**Cordless robotic pool cleaner**

**Who and why**
- For owners of family pools who want the floor cleaned without hose, cable or pump room.
- Sold online by our brand. It arrives assembled and must survive courier handling, including 0.8 m carton drops. Clogging and leaks cause most returns.

**What it must do**
- Collect leaves and sand, up to 0.5 kg wet.
- Turn back at walls by itself and vary its course.
- Climb floors sloping 8 degrees.
- Run 90 minutes per charge on 7.4 V, drawing at most 18 W.
- Stop pumping when out of water.
- Open for emptying and rinsing without tools.

**Limits**
- At most 500 x 370 x 340 mm and 4.5 kg dry.
- IP68 at 3 m depth, in chlorinated or salted water and full sun.
- Lifted by its handle while full of water: 120 N.

**Must fit**
- Our 8.4 V, 1 A charger: a two-pole plug for 2.5 mm pins at 8.6 mm centres. A mains lead (IEC 60320 C7) must not reach the pins.
- Charging only with the battery between 0 and 45 °C.
- Our clip-on brush, rake and bumpers. They grip a bar 54 mm wide, 11 to 12 mm high and 2.5 mm thick, at the middle of each end and side.

**Business**
- 50,000 a year.
- Retail about €200; factory cost at most €60 without charger.
- The maker is a plastics moulder with manual assembly. It has no unscrewing moulds and no automatic dispensing of gaskets.

## Design

**1. What the water asks**

At 3 m the water presses with 0.03 MPa. A round chamber floor of 70.5 mm radius then carries 0.03 × π × 70.5² = 470 N, so the pressure should close the chamber's joint, not open it. The other governing loads are the 120 N lift, the 8 degree slope and courier drops. The cost limit favours one motor and one rotating seal.

**2. The filter pump also drives the robot**

Driven wheels would need a gearmotor and another wet shaft seal. I let the pump's jet push the robot and leave all four wheels free.

- At an estimated 45 l/min, water leaves a throat of about 14.3 × 18 mm at 2.9 m/s. Thrust is 0.75 kg/s × 2.9 m/s, about 2.1 N after small losses.
- The impeller asks an estimated 0.036 N m. The RS-545 motor gives 0.045 N m rated and 0.17 N m at stall, so it drives the 36 mm impeller directly, on its own bearings.
- The 4 Ah pack lasts 4 / 2.5 = 1.6 hours at the motor's rated current.

**3. Reversing without an actuator**

To reverse, the jet must point the other way. A diverter valve would need an actuator and a wall sensor. Instead the whole head swivels, and the jet leaves 25 degrees askew: 1.9 N pushes the robot, and 0.89 N × 80 mm = 71 N mm turns the head.

A side paddle controls the turn. While the robot moves, drag lays the paddle back 53 degrees, and its lug rests on one of two posts. At a wall two hollow floats raise the paddle, the lug clears the post and the head turns half round to the other.

Motor, battery and board all ride in the head. Putting the battery in the tub would require a slip ring in water; here no lead crosses the swivel.

**4. A plain swivel meant to carry the lift**

An acetal ring with a 1.5 mm flange separates head and cover. A plate below holds the head on. A coarse thread would need an unscrewing mould, so the plate has a quarter-turn bayonet and one locking screw. Its lugs overlap over about 115 mm², so 120 N gives about 1 MPa. Their bending is still to be worked out.

The trade-off is friction. Suction of 0.5 kPa under the head presses it down with about 6 N. At a friction coefficient of 0.2 and 62 mm radius that takes about 74 N mm, slightly more than the jet's 71, and the jet's sideways push on the ring adds 0.2 × 2.1 × 57 = 24. A nearly blinded filter therefore stops the head from turning until it is rinsed. Before release the cover needs a relief flap behind a leaf grille, which the model that follows lacks, to let in pool water and hold the suction to 0.2 kPa and so the friction to 74 × 0.2 / 0.5 + 24 = 54 N mm. While it is open the mouth draws in less dirt, and a robot with a clogged filter must be shown to turn back at a wall. The flap's size, place and closing force have still to be worked out. To pass all 45 l/min at 0.2 kPa, with a flow coefficient of 0.6, it needs 0.00075 / (0.6 × √(2 × 200 / 1000)) = 0.002 m², or about 2,000 mm², clear of the grille's bars. Yet it must stay shut at the lower suction of a clean filter.

**5. A course that varies**

Two fixed axles would retrace one line. One axle pivots 90 mm off the middle and swings between straight and 6.5 degrees. With a 258 mm wheelbase that gives an arc of 258 / tan 6.5° = 2.3 m radius. The bump at each wall is meant to throw it to its other stop. A locking pin has a second hole for a wider arc.

**6. Staying on the floor**

The sealed head wants to float. The steering axle is a solid 14 mm stainless bar of 0.35 kg, and a steel bar of 20 × 20 × 160 mm adds 0.50 kg towards the other end. Their moments nearly cancel: 0.35 × 129 against 0.50 × 88 kg mm. A welded lid keeps water from the steel. The zinc motor mount adds weight low in the head and spreads the motor's heat over the wetted chamber floor.

Each axle should bear 3 to 4 N under water. The jet, 152 mm up, shifts at most 1.9 × 152 / 258 = 1.1 N from one to the other.

**7. Few ways in for water**

- With no gasket dispenser, the chamber has a 134 × 3 mm O-ring. It is squeezed radially into 2.25 mm, which is 25%. Depth presses the base against the shell's rim.
- The same pressure tends to open the pump's seam. A tongue 3 mm deep laps it.
- The motor shaft has a lip seal. A magnetic coupling would avoid rubbing, but adds two magnet rotors and their cost.
- The slider carries a magnet that works a reed switch through the wall, so no switch shaft enters.
- Four stainless contacts and the lamp's light guide are sealed into the shell with resin.

**8. Dirt in, and kept in**

Water enters a 24 × 100 mm mouth and lifts a flap, which sinks shut when the pump stops. The dome filter stands above the dirt. Its soft lip reaches 0.6 mm into the tub's wall all round. When the robot is lifted, water leaves through a TPE flap behind a second mesh.

Two latches release the cover by hand. Each hook laps its ledge by 3.5 mm and takes 60 N of the lift. The foot bends almost under the hook, so the pull hardly opens it.

**9. Charging**

The pins stand at 8.6 mm centres with a rib between them that meets the face of a mains connector. The board connects them only when it senses the charger and a battery between 0 and 45 °C. Two water contacts let it stop a dry pump.

**10. Making 50,000 a year**

- **ASA mouldings:** tub, cover, head and pump casing, for sunlight. Main walls are 2.5 mm. Slides form the tub's wheel wells and drain recess.
- **Acetal mouldings:** swivel parts, posts, slider and rollers, because they rub.
- **PP mouldings:** wheels, paddle and filter frame. The frame is moulded over its mesh, and the TPE seal over the frame.
- **Metal:** axles turned from stainless bar, ballast sawn and zinc plated, contacts headed, motor mount die-cast in zinc.
- **Bought:** motor, battery pack, seals, magnet, reed switch, connectors and stainless fasteners.

**11. Assembly and service**

1. Fit squeegees, rollers, latches and flaps to the tub.
2. Add stub axles, ballast and lid, steering axle, hatch and wheels.
3. Lay in the filter.
4. Fit wings and posts to the cover.
5. Fit contacts, lens, switch, cap, reed and board to the head shell.
6. Build seal, motor and battery on the chamber base. The leads hang in loops long enough to plug in with the chamber open. Then close it.
7. Fit impeller, pump casing and paddle.
8. Lay the ring and the head on the cover, lock them with the plate from below, and latch the cover on.

The owner opens only the latches. For the battery, the head comes off and the pump casing is removed to reach the six chamber screws.

**12. Check against the brief**

- **Size:** met, 440 × 328 × 305 mm over loops and switch, against 500 × 370 × 340.
- **Mass:** estimated 3.4 kg; to be weighed.
- **Running time and power:** 96 minutes by calculation at the motor's rated 2.5 A. That would be 18.5 W, but the pump should take only about 2 A, or 15 W. Both to be tested, as an aged pack will give less: 90 minutes at 2 A need 3 Ah. A fresh pack's 8.4 V raises the draw to about 15 × (8.4 / 7.4)³ = 22 W, so the board must throttle the motor, which the model doesn't show yet.
- **Depth, IP68 and exposure:** to be tested. The outer acetal and PP parts need UV-stabilised grades, and acetal's life in chlorine must be shown.
- **Slope:** an estimated 7.8 N under water × sin 8° = 1.1 N, plus rolling drag and debris, against 1.9 N. Thrust falls with the battery, to 1.1 N at 7.4 × √(1.1 / 1.9) = 5.6 V, so the pump's cut-off must be set well above that; to be tested.
- **Debris, turning and course:** to be tested, but turning is not met on a nearly blinded filter, where friction exceeds the jet's moment. The stalled head on a clogged filter is the main weak spot.
- **120 N lift:** to be tested. The cover is held only at its sides, so the ends of its seam may open and spill water. That gap must be calculated and, if it leaks, a catch added at each end.
- **Opening without tools:** met by two hand latches, whose stops let each hook out by 63 × sin 5.1° = 5.6 mm, past its 3.5 mm lap. The foot's life in bending is to be tested.
- **Charger and accessories:** pin and bar sizes met as drawn, 2.5 mm pins at 8.6 mm centres and bars 54 mm wide and 2.5 mm thick. The end bars' 11 mm height is the least allowed, so its tolerance must run upward. Two ribs cross the slot behind each end bar, so the fit of the clips is to be tried, and the ribs moved if they foul. Mains-plug exclusion is to be tried too.
- **Temperature limit and dry stop:** to be tested.
- **Courier drops:** to be tested. A deep cradle holds the battery and the ballast is boxed in.
- **Volume and maker's limits:** moulded parts suit the volume; there are no moulded threads or dispensed gaskets.
- **Cost:** not costed; parts and labour must be added up against the €60 before release. One motor, free wheels, one rotating seal and no slip ring serve it.

design.py (build123d, millimetres) builds the pieces and their assembly, and ends with product, the parts list, where each made piece names the folder of its shop programs. Its other words: bodies: what moves as one, the first standing still; joins: how the copies of a body hold; joints: a tree, each at 0 in the pose drawn; after: joints that move first; holds_by: the pair that keeps a setting, or hand, or load; flexible: thin and springy; stops: copies that meet at the end of a range; followers: pushed along until they touch; rolls: how it runs on the floor; cables: drawn only; order: each copy with the way it comes from, and how far; show: about six seconds of the product at work; along: threaded on before the wire is fixed; in_place: wound, tied or threaded where it sits; limbs: a latch, tab or flap that bends as part of its piece; yearly: how many are made in a year; spec: the ratings, loads, sizes and flows of such a product; turn: leaves its place by turning; drives: what moves each axis; tools: tool points with their payload. Part 1 of 3:

FILE: design.py
import cmath
import math
from functools import cache

from build123d import *

# X runs along the travel, with the drain flap at -X and the steering axle at +X. The head swivels about the Z axis.

WALL = 2.5
DRAFT = 1.0  # degrees
LEAST_DRAFT = 0.6  # on ribs, bosses, bores and deep walls
LEAD_IN = 0.5
# Holes and bosses for the 2.9 tapping screws
PILOT, CLEAR, BOSS_D = 2.3, 3.3, 7

# Outlines are lists of corners (u, v) or (u, v, radius). Those of symmetric shapes give one half or one quarter.

# Cover
PLAN = [(213, 0, 300), (208.5, 55, 60), (198, 94, 45), (150, 127, 150), (55, 154.5, 250)]
SEAM_Z = 65.5
SEAM_SIDE = [(54, SEAM_Z, 22), (101, 114.5, 55), (162, 114.5, 50), (188, SEAM_Z, 8)]
SEAM_END = [(0, 80), (55, 82), (79, SEAM_Z + 0.3, 25), (92, SEAM_Z + 0.3)]
DECK_Z, DECK_R, RIM_R = 137.5, 440, 2
# Sections of the cover's side: x, y of the deck's crease, then (y, z) of shoulder, knee, fender and edge.
COVER_ROWS = [
    (0, 76, 101, 129, 125, 113, 140, 92, 158, 65),
    (34, 75, 101, 128, 125, 112, 140, 91, 157, 65),
    (46, 75, 100, 127, 124, 112, 141, 87, 156, 66),
    (58, 74, 99, 126, 122, 113, 139, 86, 155, 72),
    (70, 73, 97, 125, 120, 114, 135, 95, 153, 86),
    (86, 71, 93, 123, 116, 114, 128, 106, 149, 103),
    (103, 69, 89, 120, 109, 115, 123, 116, 144, 114),
    (122, 67, 84, 116, 99, 113, 113, 119, 138, 118),
    (143, 64, 78, 109, 91, 106, 103, 118, 131, 117),
    (160, 62, 75, 102, 87, 97, 98, 110, 123, 109),
    (176, 60, 73, 95, 85, 88, 95, 97, 113, 93),
    (185, 58, 71, 90, 84, 81, 94, 85, 108, 77),
    (193, 57, 70, 85, 83, 75, 93, 72, 105, 65),
    (203, 56, 69, 79, 82, 70, 92, 63, 103, 54),
    (216, 54, 67, 71, 80, 61, 90, 54, 101, 44),
]
VENT_RECESS, VENT_Z, VENT = [(197, 15, 1), (216, 7, 1)], 84.5, (200.5, 204, -5, 5, 1.5)
FINGER_RECESS = [(125, 122.5, 9), (78, 127, 8)]  # z, y of the back wall, corner radius
COLLAR_R, COLLAR_OUTER_R, COLLAR_Z = 59.5, 66, 138.5
BEAD, BEAD_H = 0.4, 2.7  # along the cover's edge
# Ribs under the cover, from the collar to the latches' ledges; their feet hold the filter down
COVER_RIB_X, COVER_RIB = 24, [(60, 140), (60, 129), (100, 106, 20), (115, 82, 20), (117, 62.7), (125, 62.7), (127.5, 76.5), (135, 76.5), (135, 140)]

# Stop posts
POST_PLAN, POST_PLATE_T = [(14, 84, 1.5), (10, 114.5, 1.5)], 2.7
POST_ROOT, POST_SLOPE, POST_TOP = (70, 142.2), 0.43, 151.5
POST_BLADE, POST_BLADE_T = [(86, 134.4), (103.8, 132.3, 3), (108.3, POST_TOP, 2), (122, POST_TOP, 8), (114.3, 122)], 4.4
POST_RIB = [(103, 124), (109.5, 141), (112.5, 141), (112, 122)]
POST_SCREW_Y, POST_SEAT_Z = 95, 119

# Wings
WING_X, WING_ROOT, WING_SLOPE = 146, (120, 126.5), 0.107
WING_PLAN = [(114, 41.5, 2), (195.5, 40.5, 3)]
FIN, FIN_T, FIN_PITCH = [(121.5, 126), (124, 178, 6), (163, 183, 22), (193, 133)], 2.9, 37.5
WING_PLATE, WING_PLATE_T = [(113, 52, 3), (190, 35, 9)], 2.2
PEDESTAL_X, PEDESTAL_HALF, PEDESTAL_R, FLOOD_Z = (131, 162), 33, 14, (116, 120)
GUSSET, GUSSET_Y, GUSSET_SPLAY = [(-1, 97), (19, 97), (-1, 123)], 13, 15
WING_SEAT_Z, WING_SEAT_D = 110, 10.4

# Base
FLOOR_Z, RAMP_X, RAMP, TOE_X = 10, 100, 9, 192
LEDGE_Z, TUNNEL_Z = 60.5, 64.5  # the seat of the filter, and the top of the axle's tunnel
WELL_X, WELL_Z, WELL_R, WELL_Y = 124.5, 50, 57.5, 100
CHEEK = [(8, 66, 136.5, 20), (18, 68, 146, 20), (50, 76, 165, 14)]  # z, and the rounded corner between side and wheel well
RECESS, GRIP_X = [(58, 63, 8), (91, 5)], 164.5
LOOP_HALF, END_LOOP_X, END_LOOP_Z, END_LOOP_H = 27, 220, 79, 11
RIB_T, FILTER_RIBS_X, POCKET_RIBS_X, TUNNEL_RIBS_Y = 2.3, (-155, -102, 100), (-26, 0, 26), (-50, 0, 50)
MOUTH_X, MOUTH_Y, MOUTH_Z = 12, 50, 24
FLAP_T, FLAP_LAP, FLAP_OPEN, FLAP_PIN_X, FLAP_PIN_Z, EAR_Y, EAR_T = 1.8, 3, 55, 21, 26.5, 25, 3
FLAP_EAR, EAR_SLOPE = [(6, 25), (16, 24.3), (24.5, 15.5, 1), (27.5, 17.5, 1), (24.5, 30.2, 3.5), (18, 30.2, 4)], 20
BALLAST, BALLAST_X, BALLAST_Z, TROUGH_Z, TROUGH_T = (20, 160, 20), -87.6, FLOOR_Z + WALL, 34, 2.2
SQUEEGEE, SQUEEGEE_AT, SQUEEGEE_TURN, SQUEEGEE_Z, SQUEEGEE_GRIP = (50, 4.6), (40, 73), 20, 4.5, 5
ROLLER_D, ROLLER_W, ROLLER_PIN, PIN_L = 21, 4, 3, 14
PRONG_X, PRONG_Y, PRONG_ROOT, PRONG_TIP, PRONG_GAP = 3.7, 4, 3.5, -2.7, 1.2  # the prongs that snap over a roller's pin, from its middle
ROLLERS = [(x, y, 24.5) for x in (-177, 177) for y in (-89, 89)] + [(x, 0, 14) for x in (-62, 62)]

# Latches
LATCH_HALF, LATCH_SEAT_Y, LATCH_HOOK_Z, LATCH_FOOT_Z = 34, 137, FINGER_RECESS[1][0], 16
LATCH_OUTSIDE = [(122.5, 13.6), (144.5, 13.3, 5), (153.6, 47, 30), (153.8, 67, 6), (142.5, 85.5)]
LATCH_INSIDE = [(140.2, 84.2), (151.3, 66.3, 3.5), (151.1, 47.3, 27.5), (142.6, LATCH_FOOT_Z + 0.2, 2.5), (122.5, LATCH_FOOT_Z - 0.05)]
LATCH_PANEL, LATCH_RAMPS, LATCH_RAMP_PITCH = (-31.5, 31.5, 39, 66.3, 5), 9, 7.5
SIDE_LOOP_Y, SIDE_LOOP_Z, SIDE_LOOP_H = 164, 63, 12
LATCH_SCREWS, LATCH_SCREW_Y = (-15.5, 15.5), 128
LATCH_CATCH, LATCH_PLAY, LATCH_HINGE_Y, LATCH_RIB_Y, LATCH_RIBS, LATCH_RIB_PITCH = 3.5, 0.3, 134, 140, 4, 18
LIP_Y, LIP_Z, UPSTAND_Z = 139.3, 71.5, LATCH_HOOK_Z - WALL - 0.2  # the cover's lip reaches down outside the tub's upstand
LATCH_EAR_Y, LATCH_EAR_Z, LATCH_STOP, LATCH_OPEN = 142.3, (47, 56), (30.7, 36, 145.9, 148.1), 5.1
LATCH_CORNER = (3.5, 7)

# Drain
DRAIN_X = -187
DRAIN_FLAP, DRAIN_FLAP_T = [(41, 54.5, 4), (69, 30, 4)], 1.8
DRAIN_STUDS, DRAIN_STUD_Z, DRAIN_TAB = (-34.5, -11.5, 11.5, 34.5), 57, 9
DRAIN_STUD = [(0, -1), (1.95, -1), (1.95, 3), (2.5, 3), (2.5, 3.4), (1.2, 5), (0, 5)]
DRAIN_WINDOW = [(55, 35, 3), (38, 50, 3)]
DRAIN_PLATE_X, DRAIN_PLATE_Z, DRAIN_PLATE_T, MESH_T = DRAIN_X + 3.1, 32.2, 2, 0.5
DRAIN_PLATE = [(45, 53.5, 2), (60, 43, 2), (60, DRAIN_PLATE_Z, 1)]
DRAIN_BAYS = [[(1.5, 35.5, 1), (22.5, 35.5, 1), (22.5, 50, 1), (1.5, 50, 1)], [(25.5, 35.5, 1), (55.5, 35.5, 1), (55.5, 41, 1), (43, 50, 1), (25.5, 50, 1)]]
DRAIN_MESH = [(44.8, 53, 1.5), (59.5, 42.7, 1.5), (59.5, 32.7, 1)]

# Filter
FILTER_X, FILTER_Y, FILTER_Z, FILTER_R, FRAME_T = (-158, 106), 88, 109, 30, 2
FILTER_TAB_X, FILTER_BOWS_X, BOW_W, FILTER_RING_D = 76, (-118, -76, 0, 76), 6, 100
FILTER_POSTS, HOOP_H, BRIM = [(-168, 52), (110, 61)], 8, 2.5
FILTER_GAP, LIP_SQUEEZE = 3, 0.6  # between flange and tub
# The tub's opening, where the seal's lip bears on it
TUB_OPENING = [
    (DRAIN_X + WALL, 60.4), (-203.2, 61.1, 0.2), (-195.4, 90.1, 39.5), (-180.3, 101.9, 0.2), (-172.9, 97.5), (-76.7, 97.5), (-69.2, 102), (-65.3, 111.5), (-63.5, 147, 0.2), (-50, 149.1),
    (-37.1, 150.3, 0.2), (-37.1, 134.1), (37.1, 134.1), (37.1, 150.3, 0.2), (50, 149.1), (63.5, 147, 0.2), (65.3, 111.5), (69.2, 102), (76.7, 97.5), (117.8, 97.5, 0.2),
]

# Wheels. Their own Z runs outward from the inner face.
WHEEL_D, WHEEL_W, WHEEL_Y = 102, 36, 121
TREADS, TREAD_MID, TREAD_DEPTH = 24, WHEEL_W / 2 - 1, 1.1
DISC_R, DISC_Z, DISC_T, LUG_R, LUGS = 41, 34.5, 3, 32.3, (0, 120, 240)
SECTOR, SECTOR_DEPTH = [(-0.5, 0), (8, -9), (48, -33), (48, 33), (8, 9)], 1.6
KEY, DISC_HOLE_X = [(-10.8, 0, 0.6), (-2.6, -5.6, 0.6), (-2.6, 5.6, 0.6)], 7.5
WEB_Z, HUB_D, HUB_START, HUB_END, HUB_WELL_D = 28.5, 20, -8.5, 21, 27
LUG_RECESS, LUG_RECESS_DEPTH = [(34.3, 2.2, 1), (44.5, 7.6, 0.8)], 0.9
# From the lug and the web. The catch slopes at 45 degrees, so a hook in the disc's hole pulls it off with some 60 N
DISC_HOOK = [(-1.55, 3.5), (-1.3, -5.8), (-0.5, -5.8), (0.5, -3.4), (0.5, -2.95), (-0.22, -2.2), (-0.3, 3.5)]
WASHER_D, WASHER_T, HUB_CAP_D, HUB_CAP_T = 22, 2.5, 31, 1.5

# Axles
AXLE_X, AXLE_Z, AXLE_D, AXLE_END, SKEW = 129, WHEEL_D / 2, 14, 142.5, 6.5
AXLE_TAP, AXLE_PITCH, AXLE_TAP_DEPTH, AXLE_DRILL, AXLE_DRILL_DEPTH, TAP_LEAD, AXLE_CHAMFER = 5, 0.8, 11, 4.2, 15, 0.2, 0.6
PIVOT_Y, PIVOT_D, PIVOT_HOLE, PIVOT_SINK, PIVOT_TOP, CROSS_PIN_L = 90, 4, 4.5, 6.5, 68.5, 20
STUB_Y, STUB_SEAT_Y, STUB_HOLE, STUB_SCREW_L, NUT_AF, NUT_H = 101, 97.2, 5.5, 55, 8, 6.2  # an ISO 7040 M5 nut
LOCK_D, LOCK_HOLE, LOCK_Z, LOCK_SLEEVE = 7.7, 8, 72.5, 14
# The locking pin's two places, for a wide and for a tight arc
LOCK_HOLES = [(AXLE_X + (PIVOT_Y - y) * math.tan(math.radians(a)) + (AXLE_D + LOCK_D + 0.2) / 2, y) for y, a in ((-72, SKEW / 2), (-55, SKEW))]
TUNNEL_X, HATCH_Z, HATCH_T, HATCH_SCREWS = (119.5, 162), 22, 2, [(111, -80), (111, 80)]
HATCH_PLAN, HATCH_RIBS_Y = [(104.8, 91.2, 3), (120.2, 91.2), (120.2, 96.4, 2), (161.4, 96.4, 2)], (-80, -27, 27, 80)

# Head
HEAD_R, HEAD_Z, BAND_Z, CASING_Z, HEAD_DECK_Z = 72.5, 164, 152, 140, 173
SPINE = [(76.5, 156), (71, 200, 200), (61, 243, 42), (18, 280, 110), (-50, 303, 75), (-145, 255, 27), (-147, 225, 27), (-81, 167, 6), (-80.6, 156)]
SPINE_HALF, SPINE_R = 18.7, 2.8
SHOULDER = [(74.3, 140), (69, 205, 120), (48, 253, 80), (0, 284, 100), (-50, 298.5, 60), (-100, 277), (-100, 140)]
GRIP_WINDOW = [(-12, 277), (-58, 283.5, 25), (-131, 241, 11), (-68, 191, 25), (-12, 191)]
HEAD_PLAN = [(-45.5, 0, 200), (-42, 43, 14), (-5, 43.5, 130), (82, 18)]
HUMP = [(-56, 146), (-20, 208, 24), (24, 208, 26), (64.5, 146)]
HANDLE_RIB, HANDLE_RIB_PITCH = [(-71.5, 160), (-79, 160), (-79.5, 170, 8), (-105, 220), (-71.5, 196)], 8.5
CAP_SCREW_X, CAP_SEAT_Z, CAP_END_X, CAP_T, CHANNEL_HALF = -135, 241, -66, 2.2, 14.3
CAP_TONGUE, BOSS_GUSSET = (-144.2, -142.2, -6, 6), [(-1, 172), (-1, 176.8), (-4, 176.8), (-8, 181), (-8, 172)]
LENS_X, LENS_Z, LENS, GUIDE_D = -3, 283.5, (5, 19.8), 3.1
PORT_X, PORT_Z, PIN_PITCH, PIN_D, PORT_RIB_T = 14, 273, 8.6, 2.5, 1.8
SENSOR_X, SENSOR_Y, SENSOR_Z = -31, 20.5, 289
PIN_GROOVE = (2, -2.2, -1.2)  # diameter, from, to: keys a contact into its resin
TAIL_Z = 262.4  # the tails of all four contacts press the board's springs down
SENSOR_PIN = [(0, TAIL_Z - SENSOR_Z), (PIN_D / 2 - 0.3, TAIL_Z - SENSOR_Z), (PIN_D / 2, TAIL_Z - SENSOR_Z + 0.5), (PIN_D / 2, 0), (2.1, 0), (2.1, 0.7), (1.3, 1.6), (0, 1.6)]
CHARGE_PIN = [(0, TAIL_Z - PORT_Z), (PIN_D / 2 - 0.3, TAIL_Z - PORT_Z), (PIN_D / 2, TAIL_Z - PORT_Z + 0.5), (PIN_D / 2, 0), (2.1, 0), (2.1, 1), (PIN_D / 2, 1), (PIN_D / 2, 6.3), (0.7, 7), (0, 7)]

# Switch
SWITCH_X, SWITCH_TOP, SWITCH_SCREW_X, SWITCH_SEAT_Z = (-68, -11), [(-80, 298.5), (-42, 302.5, 120), (0, 297.5)], -16, 295
SWITCH_LAND_X = -10.5  # a flat for the gate
SWITCH_LUG = (-60, -52, 12.3, CHANNEL_HALF - 0.1)
KNOB_X, KNOB_HALF, KNOB_TOP, SLIDER_TRAVEL = (-54, -46), 8, 305, 7
SLIDER_Z, POCKET_END, DETENT_X, FINGER_ROOT, FINGER_Y = 290.5, -21.5, -27, -46, (9.7, 11.7)
PEAK_Y, PEAK_SLOPE, NUB_Y, NUB_R = 12, 30, 13.9, 0.6  # the detent's flanks are steeper than friction, so the slider snaps to either end
MAGNET, MAGNET_X, MAGNET_Z = (6, 3), -27, SLIDER_Z + 0.15  # hard ferrite, which pool water leaves alone
# The magnet's pole stands over one blade, clear of the dead middle: 3.7 mT along the reed when on and 0.7 when off
REED, REED_X, REED_Y, REED_Z = (4, 16, 4), -25, 5.5, SLIDER_Z - WALL

# Pump and swivel
NOZZLE_X, NOZZLE_HALF = -80.5, 19
JET_ANGLE, JET_Y, VANE_Y, VANE_T, VANE_END = 25, 8, -3.5, 1.6, -58
JET_SLOPE = math.tan(math.radians(JET_ANGLE))
VOLUTE = [
    (-90, JET_Y + (90 + NOZZLE_X) * JET_SLOPE), (-48, JET_Y + (48 + NOZZLE_X) * JET_SLOPE, 30), (-19, -14, 1), (-24.5, -1.5, 20), (-24.5, 29, 24),
    (35, 29, 30), (35, -41, 34), (-65.5 + (41 - NOZZLE_HALF + WALL) / JET_SLOPE, -41, 45), (-65.5, WALL - NOZZLE_HALF, 4), (-90, WALL - NOZZLE_HALF),
]
LAP_H, LAP_T, LAP_PLAY, LAP_R = 3, 0.95, 0.1, 66  # the volute's seam, which the water's pressure on the chamber draws apart
# At 2,800 rpm and 2 A the impeller gives about 45 l/min, for 110 minutes on a charge.
EYE_D, GUARD_T, IMPELLER_D, IMPELLER_GAP, IMPELLER_HUB_Z, BLADES = 26, 2, 36, 1.2, 149.5, 5
BLADE = [(7, -5.5), (18.5, -3, 10), (14.5, 10.5), (12.8, 10), (16.2, -1.65, 8.2), (6.6, -3.75)]  # curves back from the clockwise run
CASING_SCREWS = [(64.5 * math.cos(math.radians(a)), 64.5 * math.sin(math.radians(a))) for a in range(45, 360, 90)]
DRAIN_HOLE_R, DRAIN_HOLE_ANGLES = 66.5, (0, 60, 120, 240, 300)
SPIGOT_R, RING_R, PLATE_Z, PLATE_LOCK_X, THROAT_R, BAYONET_PLAY = 57, 65, 127.5, 38, 20.3, 0.2
BAYONET_LUGS, BAYONET_SPAN = (-22.5, 22.5, 157.5, 202.5), 19  # in pairs, with the neck of the paddle's stub between

# Sealed chamber
SEAL_R, SEAL_SEAT_R, SEAL_CORD, SEAL_Z = 70.5, 68.25, 3, 168.7  # O-ring 134 x 3, squeezed by 25% in a closed groove
GROOVE_Z, SEAL_PLAY, SEAL_LEAD = (166.75, HEAD_DECK_Z - WALL), 0.25, 1.5
ROOF_Z, CHAMBER_Z = 160.5, 163.5  # wet and dry face of the chamber's floor
CHAMBER_SCREWS = [(61 * math.cos(math.radians(a)), 61 * math.sin(math.radians(a))) for a in range(30, 360, 60)]
ROOF_RIBS = (0, 60, 120, 240, 300)  # angles
SHAFT_SEAL_D, SHAFT_SEAL_Z = 10, 162.5
MOTOR_D, MOTOR_L, MOTOR_PILOT_D, MOTOR_HOLES, SHAFT_D, SHAFT_L, SHAFT_FLAT = 35.8, 50, 13, 25, 3.175, 25, 1.1  # the face of an RS-545
MOTOR_Z, FLAT_Z, MOUNT_Y, MOUNT_Z = 171.5, ROOF_Z - IMPELLER_GAP, 34, 175
SPREADER_R, SPREADER_T, SLEEVE_R, SLEEVE_Z = 54, 3.5, (18.1, 22), 200
PACK_X, PACK, CRADLE_Z, PACK_RIBS_X = 37, (23, 44, 76), 203, (33, 41)  # two 21700 cells in their sleeve, with protection board
PAD, PAD_T = [(-8, -13, 2), (8, -13, 2), (8, 13, 2), (-8, 13, 2)], 3  # squeezed by a third
BOARD_X, BOARD_Z, BOARD, BOARD_CORNER, BOARD_HOLES = -7, 259.6, (54, 54, 1.6), 4, [(-11, -23), (-11, 23)]
BOARD_NOTCH_Y, BOARD_NOTCH_R = -8, 3  # for the reed's leads
# Spring contacts on the board's back, under the charging pins and the water sensors
SPRING, SPRING_T = (5, 3, 3.3), 0.15
SPRINGS = [(x - BOARD_X, s * y) for x, y in ((PORT_X, PIN_PITCH / 2), (SENSOR_X, SENSOR_Y)) for s in (1, -1)]
# Plugs on the board: x, y, turn, and length, width, height
PLUGS = {
    "Battery plug": ((6, 20, 0), (11.8, 8.5, 16.5)),
    "Motor plug": ((6, -20, 0), (7.9, 8.5, 16.5)),
    "Reed plug": ((-20, -8, 90), (5.9, 4.5, 8)),
}
VH_PITCH = 3.96  # JST VH

# Paddle, upright about its hinge
PADDLE_TILT, PADDLE_PIN_Y, PADDLE_PIN_D, PADDLE_STUB_D, PADDLE_STUB_END = 53, -91, 4, 11, -102
PADDLE_HUB_D, PADDLE_HUB_Y, PADDLE_T, PADDLE_COLLAR = 17, (-77, -105), 3, (19, 5)
NECK_HALF, NECK_Y, NECK_Z, BAY_HALF = 8, (-74, -44), (143.5, 158.5), 5
PADDLE_TAPER, STUB_BORE = [(PADDLE_T / 2, 120), (PADDLE_T / 2, 76), (2.3, 28), (2.9, 7), (2.9, 0)], 5  # for a knock of 30 N at the tip
PADDLE_BLADE = [(-78, 7), (-75, 44, 12), (-60, 58, 12), (-47, 80, 25), (-46, 114.5, 9), (-92, 112, 45), (-113, 72, 50), (-112, 10, 2), (-104, 10), (-104, 7)]
LUG_FACE, LUG_T, LUG_REACH = 3.5, 2.6, 4.5  # from the hinge: the post bears at the hinge's height, and the lug lets go 6 degrees from upright
FLOATS, FLOAT_R, FLOAT_TOP, FLOAT_NECK_D = [(-60, 85), (-59, 103)], 8.4, 7.5, 9
FLOAT_T, FLOAT_SUNK = 1.3, 0.8

AXES = {"x": Vector(1, 0, 0), "y": Vector(0, 1, 0), "z": Vector(0, 0, 1)}


def slope(degrees):
    return math.tan(math.radians(degrees))


def outline(points, axis, at, grow=0.0):
    """A closed wire square to the axis through corners (u, v, radius), moved outward by grow."""
    spot = lambda c: Vector(*{"x": (at, c.real, c.imag), "y": (c.real, at, c.imag), "z": (c.real, c.imag, at)}[axis])
    p = [complex(*q[:2]) for q in points]
    hand = math.copysign(1, sum((p[i - 1].conjugate() * p[i]).imag for i in range(len(p))))
    marks = []
    for i, q in enumerate(points):
        a, b = p[i] - p[i - 1], p[(i + 1) % len(p)] - p[i]
        a, b = a / abs(a), b / abs(b)
        half = cmath.phase(b / a) / 2
        out, convex = -1j * hand * (a + b) / abs(a + b), math.copysign(1, half * hand)
        corner = p[i] + out * grow / math.cos(half)
        r = max(q[2] + convex * grow, 0.2) if len(q) > 2 and q[2] else 0
        leg = r * abs(math.tan(half))
        marks.append((corner - a * leg, corner - convex * out * r * (1 / math.cos(half) - 1), corner + b * leg, r))
    edges = []
    for (start, middle, end, r), following in zip(marks, marks[1:] + marks[:1]):
        if r:
            edges.append(Edge.make_three_point_arc(spot(start), spot(middle), spot(end)))
        edges.append(Edge.make_line(spot(end), spot(following[0])))
    return Wire(edges)


def rect(u0, u1, v0, v1, r=0.0):
    return [(u0, v0, r), (u1, v0, r), (u1, v1, r), (u0, v1, r)]


def about_u(half):
    """The whole of an outline that is symmetric about its u axis."""
    return half + [(q[0], -q[1], *q[2:]) for q in half[::-1] if q[1]]


def about_v(half):
    """The whole of an outline that is symmetric about its v axis."""
    return half + [(-q[0], *q[1:]) for q in half[::-1] if q[0]]


def lofted(points, axis, stages, ruled=True):
    """A loft through one outline at stages (place along the axis, growth)."""
    return Solid.make_loft([outline(points, axis, at, grow) for at, grow in stages], ruled)


def sketch(points, axis, at, grow=0.0):
    """The face inside an outline; it looks along the axis."""
    face = Face(outline(points, axis, at, grow))
    return face if face.normal_at().dot(AXES[axis]) > 0 else -face


def half_section(points):
    """The face inside corners (radius, z, corner radius), to revolve about Z."""
    return Face(outline(points, "y", 0))


def prism(points, axis, a, b, grow=0.0):
    return Solid.extrude(Face(outline(points, axis, a, grow)), AXES[axis] * (b - a))


def drawn(points, axis, a, b, grow=0.0, draft=DRAFT):
    """A prism that narrows from a toward b by its draft."""
    return lofted(points, axis, [(a, grow), (b, grow - abs(b - a) * slope(draft))])


def box(x0, x1, y0, y1, z0, z1):
    return prism(rect(x0, x1, y0, y1), "z", z0, z1)


def rod(d, a, b, u=0.0, v=0.0, draft=0.0, axis="z"):
    """A cylinder from a to b along the axis; with draft it narrows toward b."""
    origin = {"x": (a, u, v), "y": (u, a, v), "z": (u, v, a)}[axis]
    plane = Plane(origin, z_dir=tuple(math.copysign(axis == k, b - a) for k in "xyz"))
    length = abs(b - a)
    return Solid.make_cone(d / 2, d / 2 - length * slope(draft), length, plane) if draft else Solid.make_cylinder(d / 2, length, plane)


def turned(points):
    return Solid.revolve(half_section(points), 360, Axis.Z)


def rib(x0, x1, y0, y1, foot, top):
    """A rib or blade that narrows from its foot to its top."""
    return drawn(rect(x0, x1, y0, y1), "z", foot, top, draft=LEAST_DRAFT)


def boss(root, face, x, y, d=BOSS_D):
    return rod(d, root, face, x, y, LEAST_DRAFT)


def pilot(mouth, floor, x, y):
    """A cored hole for a 2.9 tapping screw."""
    return rod(PILOT + 0.1, mouth, floor, x, y, 0.55)


def creases(solid, degrees):
    """The edges at which two faces meet at more than this angle."""
    normals = {}
    for face in solid.faces():
        for edge in face.edges():
            normals.setdefault(edge, []).append(face.normal_at(edge @ 0.5))
    return [edge for edge, pair in normals.items() if len(pair) == 2 and pair[0].get_angle(pair[1]) > degrees]


def around(shape, angles):
    return [shape.rotate(Axis.Z, a) for a in angles]


def both_sides(shape):
    return [shape, shape.mirror(Plane.XZ)]


def both_ends(shape):
    return around(shape, (0, 180))


def four_corners(shape):
    return [s for end in both_ends(shape) for s in both_sides(end)]


# Cover


def body_plan(stretch=0.0):
    quarter = [(x + stretch * (x > 100), y, r) for x, y, r in PLAN]
    return about_u(quarter + [(-x, y, r) for x, y, r in quarter[::-1]])


def deck_z(x):
    return DECK_Z - DECK_R + math.sqrt(DECK_R**2 - x * x)


def under_deck(depth):
    return rod(2 * (DECK_R - depth), -100, 100, 0, DECK_Z - DECK_R, axis="y")


def cover_guide(x):
    """The guide points (y, z) of the cover's side at x, blended between the rows."""
    rows = [(-COVER_ROWS[1][0], *COVER_ROWS[1][1:]), *COVER_ROWS, COVER_ROWS[-1]]
    k = max(i for i in range(1, len(rows) - 2) if rows[i][0] <= abs(x))
    before, a, b, after = rows[k - 1 : k + 3]
    h = b[0] - a[0]
    s = (abs(x) - a[0]) / h
    crease, *rest = [
        (1 + 2 * s) * (1 - s) ** 2 * a[i] + s * s * (3 - 2 * s) * b[i]
        + h * s * (1 - s) * ((1 - s) * (b[i] - before[i]) / (b[0] - before[0]) - s * (after[i] - a[i]) / (after[0] - a[0]))
        for i in range(1, len(a))
    ]
    shoulder, knee, fender, edge = (complex(y, z) for y, z in zip(rest[::2], rest[1::2]))
    tight = 0.15 + 0.3 * min(abs(x) / 130, 1) ** 3
    return [complex(crease, deck_z(x)), shoulder, knee + (shoulder - knee) * tight, knee, knee + (fender - knee) * tight, fender, edge]


@cache
def under_skin(t):
    """All that lies under the cover's skin, or t inside it."""
    sections = []
    for x in range(-216, 217, 8):
        guide, ahead, behind = cover_guide(x), cover_guide(x + 3), cover_guide(x - 3)
        points = []
        for i, p in enumerate(guide):
            run = guide[min(i + 1, 6)] - guide[max(i - 1, 0)]
            normal = 1j * run / abs(run) if i else 1j
            fall = ((ahead[i] - behind[i]) / 6 / normal).real
            points.append(p - normal * t * math.hypot(1, fall))
        left, right = ([Vector(x, side * p.real, p.imag) for p in points] for side in (1, -1))
        corners = [left[-1], Vector(x, 170, 30 - t), Vector(x, -170, 30 - t), right[-1]]
        knots = [0, 0, 0, 1, 2, 3, 4, 5, 5, 5]
        sections.append(Wire([
            Edge.make_line(right[0], left[0]),
            Edge.make_bspline(left, knots, 2),
            *(Edge.make_line(a, b) for a, b in zip(corners, corners[1:])),
            Edge.make_bspline(right[::-1], knots, 2),
        ]))
    return Solid.make_loft(sections)


@cache
def below_seam(rise=0.0):
    """All that lies below the seam between base and cover."""
    side = prism(about_v(SEAM_SIDE + [(300, SEAM_Z), (300, -60)]), "y", -300, 300)
    end = prism(about_v(SEAM_END + [(92, 0)]), "x", 150, 299)
    return side.fuse(*both_ends(end)).translate((0, 0, rise))


def post_z(y):
    return POST_ROOT[1] - (y - POST_ROOT[0]) * POST_SLOPE


def post_plane(drop):
    """All that lies above the stop post's sloping top, lowered by drop."""
    return prism([(50, post_z(50) - drop), (150, post_z(150) - drop), (150, 180), (50, 180)], "x", -40, 40)


@cache
def cover_body(t):
    """The cover as one solid with its recesses, t inside its outer face."""
    whole = (under_skin(t) & drawn(body_plan(), "z", 58 - t, 145, -t, LEAST_DRAFT)).solid()
    if not t:
        whole = whole.fillet(RIM_R, [e for e in creases(whole, 20) if e.center().Z > 62])
        band = drawn(body_plan(), "z", 59, 130, BEAD, LEAST_DRAFT) - drawn(body_plan(), "z", 58, 131, -1.2, LEAST_DRAFT)
        whole = whole.fuse(band & below_seam(BEAD_H))
    finger = Solid.make_loft([outline(rect(-LATCH_HALF - flare, LATCH_HALF + flare, y, 175, r), "z", z - t, t) for (z, y, r), flare in zip(FINGER_RECESS, (1.4, 0.4))], True)
    notch = drawn(rect(-LATCH_HALF - 0.8, LATCH_HALF + 0.8, LIP_Y - 0.2, 174), "z", 90, 50, t * 0.95)
    post = drawn(about_v(POST_PLAN), "z", 145, 105, t + 0.8) & post_plane(POST_PLATE_T + 1.1 * t)
    socket = rod(BOSS_D + 0.6 + 2 * t, 140, POST_SEAT_Z - t, 0, POST_SCREW_Y, DRAFT)
    plate = drawn(about_u(WING_PLATE), "z", 130, 80, t + 1) - under_deck(WING_PLATE_T + t)
    vent = lofted(about_u(VENT_RECESS), "z", [(100, t + 2.5), (VENT_Z - t, t - 1.5)])
    for cutter in (finger, notch, post, socket, plate, vent):
        whole = whole.cut(*both_ends(cutter))
    return whole


def under_lip(rise=0.0):
    """The room under the cover's lip, where the hook holds a freed side ajar."""
    section = [(130, 55), (130, LIP_Z + 2 + rise), (LIP_Y - 3.5, LIP_Z + 2 + rise), (LIP_Y - 1.5, LIP_Z + rise), (LIP_Y + 3, LIP_Z + rise), (LIP_Y + 3, 55)]
    return prism(section, "x", -40, 40) & drawn(rect(-LATCH_HALF, LATCH_HALF, 120, 150), "z", 55, 80, 0.95)


def make_cover():
    r, foot = COLLAR_R, PLATE_Z + 0.5
    collar = [(r - 1, foot), (r + 3, foot), (r + 3, 131.2), (COLLAR_OUTER_R + 0.2, 131.2), (COLLAR_OUTER_R, COLLAR_Z), (r - 1, COLLAR_Z)]
    groove = [(r + 2.1, PLATE_Z), (r + 4.5, PLATE_Z), (r + 4.3, COLLAR_Z - WALL), (r + 2.3, COLLAR_Z - WALL)]
    cross_rib = prism(COVER_RIB, "x", -2, 2) & rib(-1.25, 1.25, 50, 140, 135, 60)
    with BuildPart() as cover:
        add(cover_body(0))
        add(cover_body(WALL), mode=Mode.SUBTRACT)
        add(below_seam(0.1) - drawn(body_plan(), "z", SEAM_Z + 0.1, 130, -WALL - 1, LEAST_DRAFT), mode=Mode.SUBTRACT)
        add(both_ends(under_lip()), mode=Mode.SUBTRACT)
        add(Compound(four_corners(cross_rib.translate((COVER_RIB_X, 0, 0)))) & cover_body(WALL / 2))
        # The collar on which the head turns is cored from below
        add(turned(collar) - (under_deck(2) - rod(2 * r + 7, 120, 140)))
        revolve(half_section(groove), Axis.Z, mode=Mode.SUBTRACT)
        add(rod(2 * r + 0.2, COLLAR_Z + 1, PLATE_Z - 1, draft=LEAST_DRAFT), mode=Mode.SUBTRACT)
        # Screw seats of wings and posts
        add(both_ends(rod(WING_SEAT_D, WING_SEAT_Z - 4, WING_SEAT_Z + WALL, WING_X, 0, DRAFT)))
        add(both_ends(rod(6.6, 100, WING_SEAT_Z, WING_X, 0, DRAFT)), mode=Mode.SUBTRACT)
        with Locations((WING_X, 0, WING_SEAT_Z), (-WING_X, 0, WING_SEAT_Z), (0, POST_SCREW_Y, POST_SEAT_Z), (0, -POST_SCREW_Y, POST_SEAT_Z)):
            Cylinder(CLEAR / 2, 3 * WALL, mode=Mode.SUBTRACT)
        # Air vents at both ends
        extrude(both_ends(sketch(rect(*VENT), "z", VENT_Z + 0.5)), -7, mode=Mode.SUBTRACT)
    return cover.part


def wing_plane(rise):
    """All that lies below the underside of the wing, raised by rise."""
    z = lambda x: WING_ROOT[1] + (x - WING_ROOT[0]) * WING_SLOPE + rise
    return prism([(60, z(60)), (260, z(260)), (260, 40), (60, 40)], "y", -110, 110)


def pedestal(inset, a, b):
    """The oval foot of a wing, or what lies inset inside it, narrowing from a toward b."""
    return drawn(rect(*PEDESTAL_X, -PEDESTAL_HALF, PEDESTAL_HALF, PEDESTAL_R), "z", a, b, 0.2 - inset, LEAST_DRAFT)


def pedestal_windows():
    """The flood holes of the pedestal, each with the way its slide draws."""
    side = drawn(rect(WING_X + 1, WING_X + 9, *FLOOD_Z, 1), "y", PEDESTAL_HALF + 3, PEDESTAL_HALF - 7)
    front = drawn(rect(-4, 4, *FLOOD_Z, 1), "x", PEDESTAL_X[1] + 3, PEDESTAL_X[1] - 4)
    return [("+X", front), ("+Y", side), ("-Y", side.mirror(Plane.XZ))]


def make_wing_base():
    gusset = prism(GUSSET, "y", -2, 2) & rib(-2, 25, -1.1, 1.1, 96, 125)
    with BuildPart() as base:
        extrude(sketch(about_u(WING_PLATE), "z", 80), 50)
        add(under_deck(0), mode=Mode.INTERSECT)
        add(pedestal(0, 100, 135) & wing_plane(0))
        add(both_sides(gusset.rotate(Axis.Z, GUSSET_SPLAY).translate((PEDESTAL_X[1] - 0.4, GUSSET_Y, 0))))
        add(under_deck(WING_PLATE_T), mode=Mode.SUBTRACT)
        add(pedestal(2.3, 136, 100) - under_deck(-0.05), mode=Mode.SUBTRACT)
        with Locations((WING_X, 0, WING_SEAT_Z)):
            Hole(WING_SEAT_D / 2 + 0.4)
        add([window for _, window in pedestal_windows()], mode=Mode.SUBTRACT)
    return base.part


def make_wing():
    fin = (rib(110, 200, -FIN_T / 2, FIN_T / 2, 125, 185) & prism(FIN, "y", -3, 3)) - wing_plane(1)
    spigot = pedestal(2.5, 135, 121) - pedestal(4.2, 120, 136) - wing_plane(-4)
    front = PEDESTAL_X[1] + 0.4
    gusset = prism([(front, 124.5), (187, 134), (front, 134)], "y", -2, 2) & drawn(rect(160, 190, -1, 1), "z", 135, 124)
    with BuildPart() as wing:
        extrude(sketch(about_u(WING_PLAN), "z", 120), 25)
        add(wing_plane(WALL), mode=Mode.INTERSECT)
        add(wing_plane(0), mode=Mode.SUBTRACT)
        with GridLocations(0, FIN_PITCH, 1, 3):
            add(fin)
        add(gusset & wing_plane(1))
        # The spigot and the screw boss stand in the pedestal
        add([spigot & wing_plane(1), boss(132, WING_SEAT_Z + WALL, WING_X, 0) & wing_plane(1)])
        add(pilot(WING_SEAT_Z + WALL, 128, WING_X, 0), mode=Mode.SUBTRACT)
    return wing.part


def make_stop_post():
    with BuildPart() as post:
        extrude(sketch(about_v(POST_PLAN), "z", 110), 35)
        add(post_plane(POST_PLATE_T), mode=Mode.INTERSECT)
        add(post_plane(0), mode=Mode.SUBTRACT)
        add(prism(POST_BLADE, "x", -3, 3) & rib(-POST_BLADE_T / 2, POST_BLADE_T / 2, 80, 130, 120, POST_TOP + 2) & post_plane(1))
        add(prism(POST_RIB, "x", -5, 5) & rib(-4.6, 4.6, 107.5, 110.7, 120, 143) & post_plane(1))
        # Screw boss
        add(boss(132, POST_SEAT_Z, 0, POST_SCREW_Y) - post_plane(1))
        add(pilot(POST_SEAT_Z, 128.5, 0, POST_SCREW_Y), mode=Mode.SUBTRACT)
    return post.part


# Base


def wheel_well(t):
    r = WELL_R
    arch = [(WELL_X - r - 3, -5), (WELL_X - r + 0.6, WELL_Z + r, r - 3), (WELL_X + r - 0.6, WELL_Z + r, r - 8), (WELL_X + r + 3, -5)]
    barrel = lofted(arch, "y", [(WELL_Y - t, 0.5 * t - 11), (WELL_Y + 3.5 - 0.6 * t, 0.85 * t - 4.5), (WELL_Y + 12 - 0.2 * t, t - 1), (170, t + 2)])
    return barrel.rotate(Axis((0, WELL_Y, TUNNEL_Z), (1, 0, 0)), -0.7)


def latch_foot_plane(rise):
    """All that lies below the seat of the latch's foot, raised by rise."""
    return prism([(110, LATCH_FOOT_Z - 0.2 + rise), (160, LATCH_FOOT_Z + 0.4 + rise), (160, 0), (110, 0)], "x", -50, 50)


def tub(t):
    """The base as one solid with wheel wells, latch pockets, end recesses and axle tunnel, t inside its outer face."""
    stages = [(FLOOR_Z + t, 16, 0.3), (12.5 + 0.8 * t, 11.5, 0.65), (18 + 0.35 * t, 8.5, 0.95), (32 + 0.25 * t, 4.4, 1), (48 + 0.1 * t, 1.2, 1), (122 + t, 0.3, 1)]
    whole = Solid.make_loft([outline(body_plan(0.6 * max(inset - 1.2, 0)), "z", z, -inset - k * t) for z, inset, k in stages], True)
    ramp_z = lambda x: FLOOR_Z + t + (x - RAMP_X) * slope(RAMP)
    toe = TOE_X - 0.6 * t
    ramp = prism([(RAMP_X - 10, ramp_z(RAMP_X - 10)), (toe, ramp_z(toe), 12 - t), (toe + 26, ramp_z(toe) + 32), (230, 0), (RAMP_X - 10, 0)], "y", -170, 170)
    chin = prism([(-140, 14.5 + t), (-195, 31.5 + t), (-195, 0), (-140, 0)], "y", -77 - t, 77 + t)
    pocket = drawn(rect(-LATCH_HALF - 1.2, LATCH_HALF + 1.2, LATCH_SEAT_Y - 1, 190), "z", 0, 130, t, 0.55)
    foot = drawn(rect(-LATCH_HALF - 0.9, LATCH_HALF + 0.9, 122, 150), "z", 0, 25, t) & latch_foot_plane(t)
    drain = drawn(about_v(RECESS), "x", -225, DRAIN_X + t, t + 0.6, 1.2)
    drain = drain & drawn(rect(-240, DRAIN_X + 1.3 * t, -110, 110), "z", 0, 80, draft=LEAST_DRAFT) if t else drain
    grip = prism(about_v(RECESS), "x", 150, 225, 0.6 * t) & drawn(rect(GRIP_X - 0.3 - t, 240, -110, 110), "z", 0, 80, draft=LEAST_DRAFT)
    tunnel = drawn(rect(*TUNNEL_X, -97.1, 97.1, 2), "z", 0, TUNNEL_Z - WALL + t, 0.85 * t + 0.3, LEAST_DRAFT)
    hatch = drawn(rect(104, 125, -92, 92, 3), "z", 0, HATCH_Z + t, t)
    cheeks = [outline([(20, 100), (x - t, 100), (x - t, y - t, r - t), (20, y + 3 - t)], "z", z) for z, x, y, r in CHEEK]
    cheek = box(44, 85, 114, 170, CHEEK[0][0], CHEEK[-1][0]) - Solid.make_loft(cheeks, True)
    for cutters in (four_corners(cheek), both_ends(ramp), [chin], four_corners(wheel_well(t)), both_sides(pocket), both_sides(foot), [drain, grip], [tunnel], [hatch]):
        whole = whole.cut(*cutters)
    return whole


def axle_slot(side, a, b, grow=0.0):
    """The slot in which an end of the steering axle swings, from a to b along Y."""
    swing = (PIVOT_Y - side * 109) * slope(SKEW)
    r = AXLE_D / 2 + 0.3
    return drawn(rect(AXLE_X + min(swing, 0) - r - 0.2, AXLE_X + max(swing, 0) + r + 0.2, AXLE_Z - r - 0.25, AXLE_Z + r - 0.25, r - 0.8), "y", side * a, side * b, grow, LEAST_DRAFT)


def axle_bores():
    """Slots for the steering axle, and seats and screw holes for the stub axles."""
    seat = rod(AXLE_D + 0.35, 113, STUB_Y, -AXLE_X, AXLE_Z, LEAST_DRAFT, "y") + rod(AXLE_TAP + 0.5, STUB_Y + 1, 96, -AXLE_X, AXLE_Z, LEAST_DRAFT, "y")
    return [axle_slot(1, 113, 95.5, 0.1), axle_slot(-1, 113, 95.5, 0.1), *both_sides(seat)]


def drain_openings():
    window = drawn(about_v(DRAIN_WINDOW), "x", DRAIN_X - 1, DRAIN_X + 4)
    return [window, *(rod(4.1, DRAIN_X - 1, DRAIN_X + 4, y, DRAIN_STUD_Z, DRAFT, "x") for y in DRAIN_STUDS)]


def mouth(grow=0.0):
    return drawn(rect(-MOUTH_X, MOUTH_X, -MOUTH_Y, MOUTH_Y, 5), "z", FLOOR_Z - 1, MOUTH_Z + 1, grow)


def squeegee_places():
    return [Pos(sx * SQUEEGEE_AT[0], sy * SQUEEGEE_AT[1], 0) * Rot(0, 0, sx * sy * SQUEEGEE_TURN) for sx in (1, -1) for sy in (1, -1)]


def pin_seat(mouth, root=ROLLER_PIN / 2):
    """Corners, from the pin's axis, of a slot that opens toward -v; two lips snap over the pin."""
    r = ROLLER_PIN / 2
    return about_v([(r - 0.6, root), (r, root - 0.6), (r, -0.6), (r - 0.2, -r), (r + 0.4, -4), (r + 0.5, -mouth)])


def flap_fork():
    """Two slit cheeks that take a pin of the suction flap, between two ribs that keep it from sliding"""
    seat = prism([(u, FLAP_PIN_Z - v) for u, v in pin_seat(9)], "y", -6, 6) + drawn(rect(-0.7, 0.7, -6, 6), "z", FLAP_PIN_Z, FLAP_PIN_Z - 8, draft=LEAST_DRAFT)
    cheek = rib(-4, 4, EAR_T / 2 + 0.4, EAR_T / 2 + 2.7, FLOOR_Z + 1, FLAP_PIN_Z + 3.5) - seat
    end = rib(-3, 3, PIN_L / 2 + 0.1, PIN_L / 2 + 2, FLOOR_Z + 1, FLAP_PIN_Z + 2)
    return [one.translate((FLAP_PIN_X, s * EAR_Y, 0)) for one in both_sides(cheek) + both_sides(end) for s in (1, -1)]

def roller_pocket(x, y, z, t):
    """The slot for a roller; t gives the wall round it. Four free prongs keep its pin, whose ends bear in round saddles"""
    reach, half, r, end = ROLLER_D / 2 + 1, ROLLER_W / 2 + 0.6, ROLLER_PIN / 2, PIN_L / 2 + 0.2
    slot = drawn(rect(x - reach, x + reach, y - half, y + half, 1), "z", z - 9, z + reach + t, t, LEAST_DRAFT)
    fork = rect(x - PRONG_X, x + PRONG_X, y - PRONG_Y, y + PRONG_Y)
    bay = drawn(fork, "z", z - 9, z + PRONG_ROOT + t, PRONG_GAP + 0.85 * t, LEAST_DRAFT)
    if t:
        return slot + bay + drawn(rect(x - r, x + r, y - end + 0.7, y + end - 0.7), "z", z - 9, z + r + t, t, LEAST_DRAFT)
    across = lambda corners: prism([(x + u, z + v, *radius) for u, v, *radius in corners], "y", y - end, y + end)
    prongs = drawn(fork, "z", z + PRONG_ROOT, z + PRONG_TIP, draft=LEAST_DRAFT) - across(pin_seat(9, PRONG_ROOT))
    saddles = across(about_v([(r + 0.03, r, r - 0.1), (r + 0.2, -9)]))
    return slot + (bay + saddles - prongs)


def base_ribs():
    """The ribs that carry the filter, and the guides and ledges of the drain plate"""
    half = RIB_T / 2
    one_side = [rib(x - half, x + half, 90, 99, FLOOR_Z + 1, LEDGE_Z) for x in FILTER_RIBS_X]
    one_side += [rib(x - half, x + half, 128, 135.5, LATCH_FOOT_Z + 1, LEDGE_Z) for x in POCKET_RIBS_X]
    one_side += [rib(DRAIN_X + 5.3, DRAIN_X + 8.1, 54, 62, 26, 50), rib(DRAIN_X + 1, DRAIN_X + 8, 60.6, 63, 26, 50.5), rib(DRAIN_X + 1, DRAIN_X + 6.5, 47, 49, 26, DRAIN_PLATE_Z)]
    return [r for one in one_side for r in both_sides(one)] + [rib(108, 118.6, y - half, y + half, HATCH_Z + 1, LEDGE_Z) for y in TUNNEL_RIBS_Y]


def stub_boss():
    """The boss of a stub axle, with four gussets."""
    hub = rod(19.5, WELL_Y - 1.2, 112, 0, 0, DRAFT, "y")
    web = prism([(8, WELL_Y - 1.2), (27, WELL_Y - 1.2), (27, WELL_Y + 0.7), (8, 111)], "z", -2, 2) & drawn(rect(0, 30, -1.1, 1.1), "y", WELL_Y - 2, 112)
    return hub.fuse(*(web.rotate(Axis.Y, a) for a in range(45, 360, 90))).translate((-AXLE_X, 0, AXLE_Z))


def nut_posts():
    """Two posts behind a stub axle, between which its nut drops onto a step and can't turn"""
    flat, back, step = NUT_AF / 2, STUB_SEAT_Y - NUT_H, AXLE_Z - 2.8
    cheek = [(flat - 0.15, 98.8), (flat - 0.15, back + 0.1), (2.7, back + 0.1), (2.7, back - 2.4), (flat + 2.3, back - 2.4), (flat + 2.3, 98.8)]
    post = drawn(cheek, "z", FLOOR_Z, AXLE_Z + 5, 0.15, LEAST_DRAFT) + rib(flat - 1.2, flat + 1, back - 1, 98.8, FLOOR_Z, step)
    return [one.translate((-AXLE_X, 0, 0)) for one in (post, post.mirror(Plane.YZ))]


def trough_outline():
    return rect(BALLAST_X - BALLAST[0] / 2, BALLAST_X + BALLAST[0] / 2, -BALLAST[1] / 2 - 0.3, BALLAST[1] / 2 + 0.3)


def upstand():
    """The wall of a latch's pocket rises behind the cover's lip, so that the ledge can't slip inward from under the hook"""
    y = lambda z: LATCH_SEAT_Y - 1 + z * slope(0.55)
    section = [(y(60) - WALL, 60), (y(60), 60), (y(SEAM_Z), SEAM_Z), (y(SEAM_Z) - 0.08, UPSTAND_Z - 1.8), (y(SEAM_Z) - 1.3, UPSTAND_Z), (y(UPSTAND_Z) - WALL, UPSTAND_Z)]
    return prism(section, "x", -40, 40) & drawn(rect(-LATCH_HALF, LATCH_HALF, 120, 150), "z", 60, 80)


def end_loop():
    """The loop for the clip-on rake or brush."""
    top, bottom = END_LOOP_Z, END_LOOP_Z - END_LOOP_H
    loop = drawn(rect(205, END_LOOP_X, -LOOP_HALF, LOOP_HALF, 2), "z", top, bottom)
    slot = drawn(rect(204, END_LOOP_X - WALL, WALL - LOOP_HALF, LOOP_HALF - WALL), "z", bottom - 1, top + 1)
    return (loop - slot).fuse(*(drawn(rect(205, END_LOOP_X - 1, y - 1, y + 1), "z", top - 0.2, bottom + 0.2) for y in (-LOOP_HALF / 3, LOOP_HALF / 3)))


def make_base():
    inside = tub(WALL / 2)
    slot = rect(-SQUEEGEE[0] / 2, SQUEEGEE[0] / 2, -SQUEEGEE[1] / 2, SQUEEGEE[1] / 2, 1)
    from_below = [(x, s * LATCH_SCREW_Y, LATCH_FOOT_Z) for x in LATCH_SCREWS for s in (1, -1)] + [(x, y, HATCH_Z) for x, y in HATCH_SCREWS]
    with BuildPart() as base:
        add(tub(0))
        add(tub(WALL), mode=Mode.SUBTRACT)
        add(box(-260, 260, -200, 200, 60, 140) - below_seam(), mode=Mode.SUBTRACT)
        add([one & inside for one in base_ribs()])
        add([roller_pocket(*place, 2) & inside for place in ROLLERS])
        add([roller_pocket(*place, 0) for place in ROLLERS], mode=Mode.SUBTRACT)
        # Suction mouth, the forks of its flap, and squeegee slots
        add(flap_fork())
        add(mouth(2.2) & box(-50, 50, -80, 80, FLOOR_Z + 1, MOUTH_Z))
        add(mouth(), mode=Mode.SUBTRACT)
        with Locations(*squeegee_places()):
            add(drawn(slot, "z", FLOOR_Z + 1, FLOOR_Z + SQUEEGEE_GRIP + 2, 2.1))
            add(drawn(slot, "z", FLOOR_Z - 1, FLOOR_Z + SQUEEGEE_GRIP, 0, LEAST_DRAFT), mode=Mode.SUBTRACT)
        # The ballast's trough, and screw bosses for latches and hatch
        add(drawn(trough_outline(), "z", FLOOR_Z + 1, TROUGH_Z, TROUGH_T + 0.4, LEAST_DRAFT) - drawn(trough_outline(), "z", TROUGH_Z + 1, FLOOR_Z, 0.4, LEAST_DRAFT))
        add([boss(seat + 1, seat + 11, x, y) for x, y, seat in from_below])
        add([pilot(seat - 0.5, seat + 9, x, y) for x, y, seat in from_below], mode=Mode.SUBTRACT)
        # The upstands, and the ribs that stop the latches when they are pulled open
        add(both_sides(upstand()) + four_corners(rib(*LATCH_STOP, SEAM_Z, LATCH_EAR_Z[0])))
        # Seats of the stub axles, guides of the steering axle, and the drain
        add(both_sides(stub_boss()) + [one & inside for post in nut_posts() for one in both_sides(post)])
        add([axle_slot(1, 98.6, 110.4, 2.7), axle_slot(-1, 98.6, 108.4, 2.7)])
        add(axle_bores() + drain_openings(), mode=Mode.SUBTRACT)
        # Pivot boss and the sleeves for the locking pin in the tunnel's roof
        add([boss(TUNNEL_Z - 1, end, AXLE_X, PIVOT_Y, 9) for end in (AXLE_Z + AXLE_D / 2 + 0.3, PIVOT_TOP)])
        with Locations((AXLE_X, PIVOT_Y, PIVOT_TOP)):
            CounterSinkHole((PIVOT_D - 0.06) / 2, PIVOT_D / 2 + LEAD_IN, CROSS_PIN_L / 2 + 1, 60)
        add([boss(TUNNEL_Z - 1, end, x, y, LOCK_HOLE + 4.6) for x, y in LOCK_HOLES for end in (LOCK_Z - LOCK_SLEEVE, LOCK_Z)])
        add([rod(LOCK_HOLE + 0.28, LOCK_Z, LOCK_Z - LOCK_SLEEVE - 0.5, x, y, 0.55) for x, y in LOCK_HOLES], mode=Mode.SUBTRACT)
        add([loop - inside for loop in both_ends(end_loop())])
    return base.part


def latch_loop_slot():
    return drawn(rect(WALL - LOOP_HALF, LOOP_HALF - WALL, 154.2, SIDE_LOOP_Y - WALL, 1), "z", 90, SIDE_LOOP_Z - SIDE_LOOP_H - 1, 0.2, 0.55)


def latch_window():
    """The window behind an ear of the latch, in which the tub's rib stands."""
    return drawn(rect(LATCH_EAR_Y, 150, LATCH_EAR_Z[0] - 2, LATCH_EAR_Z[1] + 2), "x", LATCH_HALF + 1, 28.3)


def make_latch():
    under_face = lambda depth: prism(LATCH_OUTSIDE + [(LATCH_OUTSIDE[0][0], LATCH_OUTSIDE[-1][1])], "x", -40, 40, -depth)
    tip, hook_z, top = LIP_Y - LATCH_CATCH, LATCH_HOOK_Z + LATCH_PLAY, LATCH_OUTSIDE[-1][1]
    lead_in = prism([(tip, hook_z - 1), (146, hook_z - 1), (141.2, 84.6), (140.2, 84.4), (tip, hook_z + 0.8)], "x", -40, 40)
    ramp = lead_in & drawn(rect(-0.9, 0.9, hook_z + 0.5, 90), "y", 144, tip + 0.5)
    web = drawn(rect(-0.85, 0.85, LATCH_FOOT_Z - 1, hook_z + 1), "y", 153, LATCH_RIB_Y, draft=LEAST_DRAFT) & under_face(1.5)
    groove = prism(rect(*LATCH_PANEL), "y", 150, 154.1) - prism(rect(*LATCH_PANEL), "y", 149, 155, -1.6) - under_face(0.7)
    flute = prism(about_v([(1.2, 26), (2.2, 15.5)]), "y", 138, 150) - under_face(0.8)
    ear = (drawn(rect(26.6, LATCH_HALF - 0.1, *LATCH_EAR_Z), "y", 153, LATCH_RIB_Y + 0.1, draft=LEAST_DRAFT) & under_face(1.5)) - latch_window()
    corner = prism([(LATCH_HALF - 2 * LATCH_CORNER[0], top + LATCH_CORNER[1]), (LATCH_HALF + LATCH_CORNER[0], top - 2 * LATCH_CORNER[1]), (45, 100)], "y", 130, 160)
    with BuildPart() as latch:
        extrude(sketch(LATCH_OUTSIDE + LATCH_INSIDE, "x", 0), LATCH_HALF, both=True)
        # Hook, with ramps that the cover pushes aside
        add(drawn(rect(3 - LATCH_HALF, LATCH_HALF - 3, hook_z - 0.1, hook_z + 2.3), "y", 144.6, tip, draft=LEAST_DRAFT) & lead_in)
        with GridLocations(LATCH_RAMP_PITCH, 0, LATCH_RAMPS, 1):
            add(ramp)
        # Ribs leave only the foot to bend, straight under the hook, so that the full robot's weight can't spring it open
        with GridLocations(LATCH_RIB_PITCH, 0, LATCH_RIBS, 1):
            add(web)
        # The ears meet the tub's ribs when the hook has come out by 6, before the foot takes a set
        add([ear, ear.mirror(Plane.YZ)])
        # The cut corners lead the cover's notch on.
        add([corner, corner.mirror(Plane.YZ)], mode=Mode.SUBTRACT)
        # Loop for the clip-on bumper, with a groove round it
        add(drawn(rect(-LOOP_HALF, LOOP_HALF, SIDE_LOOP_Z - SIDE_LOOP_H, SIDE_LOOP_Z, 1.5), "y", 152.5, SIDE_LOOP_Y))
        add(latch_loop_slot(), mode=Mode.SUBTRACT)
        add(groove, mode=Mode.SUBTRACT)
        with Locations(*[(x, 0, 0) for x in LATCH_SCREWS]):
            add(flute, mode=Mode.SUBTRACT)
        with Locations(*[(x, LATCH_SCREW_Y, LATCH_FOOT_Z) for x in LATCH_SCREWS]):
            Hole(CLEAR / 2, 2 * WALL)
    return latch.part


def make_hatch():  # closes the tunnel of the steering axle
    with BuildPart() as hatch:
        extrude(sketch(about_u(HATCH_PLAN), "z", HATCH_Z), -HATCH_T)
        with Locations(*[(0, y, 0) for y in HATCH_RIBS_Y]):
            add(drawn(rect(TUNNEL_X[0] + 1.5, TUNNEL_X[1] - 2, -0.7, 0.7), "z", HATCH_Z - 1, HATCH_Z + 5))
        with Locations(*[(x, y, HATCH_Z) for x, y in HATCH_SCREWS]):
            Hole(CLEAR / 2)
    return hatch.part


def flap_parting():
    """The plane in which the flap's ears are thickest; it falls from the plate to the tips of their tails."""
    return Pos(MOUTH_X + FLAP_LAP - 8, 0, MOUTH_Z + FLAP_T / 2) * Rot(0, EAR_SLOPE, 0)


def ear_holes():
    return both_sides(rod(ROLLER_PIN + 0.4, EAR_Y + 3, EAR_Y - EAR_T / 2 - 0.1, FLAP_PIN_X, FLAP_PIN_Z, axis="y"))


def make_suction_flap():
    """It laps the mouth all round and sinks shut. The tails of its ears meet the mouth's wall when it is open."""
    x, y = MOUTH_X + FLAP_LAP, MOUTH_Y + FLAP_LAP
    width = rect(-30, 30, EAR_Y - EAR_T / 2, EAR_Y + EAR_T / 2)
    thickness = flap_parting() * (drawn(width, "z", 0, 15) + drawn(width, "z", 0, -15))
    with BuildPart() as flap:
        extrude(sketch(rect(-x, x, -y, y, 5), "z", MOUTH_Z), FLAP_T)
        add(both_sides(prism(FLAP_EAR, "y", 0, y) & thickness))
        add(ear_holes(), mode=Mode.SUBTRACT)
    return flap.part


def make_drain_flap():
    with BuildPart() as flap:
        extrude(sketch(about_v(DRAIN_FLAP), "x", DRAIN_X), -DRAIN_FLAP_T)
        extrude([sketch(rect(y - DRAIN_TAB / 2, y + DRAIN_TAB / 2, 51, DRAIN_STUD_Z + DRAIN_TAB / 2, 3), "x", DRAIN_X) for y in DRAIN_STUDS], -DRAIN_FLAP_T)
        with Locations(*[(DRAIN_X, y, DRAIN_STUD_Z) for y in DRAIN_STUDS]):
            add(turned(DRAIN_STUD).rotate(Axis.Y, 90))
    return flap.part


def make_drain_plate():
    with BuildPart() as plate:
        extrude(sketch(about_v(DRAIN_PLATE), "x", DRAIN_PLATE_X), DRAIN_PLATE_T)
        bays = [sketch([(s * y, z, r) for y, z, r in bay], "x", DRAIN_PLATE_X) for bay in DRAIN_BAYS for s in (1, -1)]
        extrude(bays, DRAIN_PLATE_T, mode=Mode.SUBTRACT)
        # The filter's flange holds it down by this tab.
        extrude(sketch(rect(-5, 5, 52, LEDGE_Z - 0.1, 0.5), "x", DRAIN_PLATE_X), DRAIN_PLATE_T)
        add(drawn(rect(-4.5, 4.5, LEDGE_Z - 2, LEDGE_Z - 0.15), "x", DRAIN_PLATE_X + 1, DRAIN_PLATE_X + 6))
    return plate.part


def make_drain_mesh():
    with BuildPart() as mesh:
        extrude(sketch(about_v(DRAIN_MESH), "x", DRAIN_PLATE_X), -MESH_T)
    return mesh.part


def make_squeegee():
    length, thickness = SQUEEGEE
    with BuildPart() as squeegee:
        with BuildSketch(Plane.XY.offset(FLOOR_Z - 1)):
            RectangleRounded(length + 0.1, thickness + 0.3, 1.1)
        extrude(amount=SQUEEGEE_GRIP + 1)
        # A bead round the root is squeezed by a sixth in the slot
        with BuildSketch(Plane.XY.offset(FLOOR_Z + 2)):
            RectangleRounded(length + 0.6, thickness + 0.9, 1.4)
        extrude(amount=0.6, both=True)
        lip = rect(1 - length / 2, length / 2 - 1, -1.4, 1.4, 0.8)
        loft([sketch(lip, "z", FLOOR_Z - 1), sketch(lip, "z", SQUEEGEE_Z, -0.6)])
    return squeegee.part


def make_roller():
    with BuildPart() as roller:
        Cylinder(ROLLER_D / 2, ROLLER_W)
        fillet(roller.edges().filter_by(GeomType.CIRCLE), 1.8)
        Hole(ROLLER_PIN / 2 + 0.15)
    return roller.part
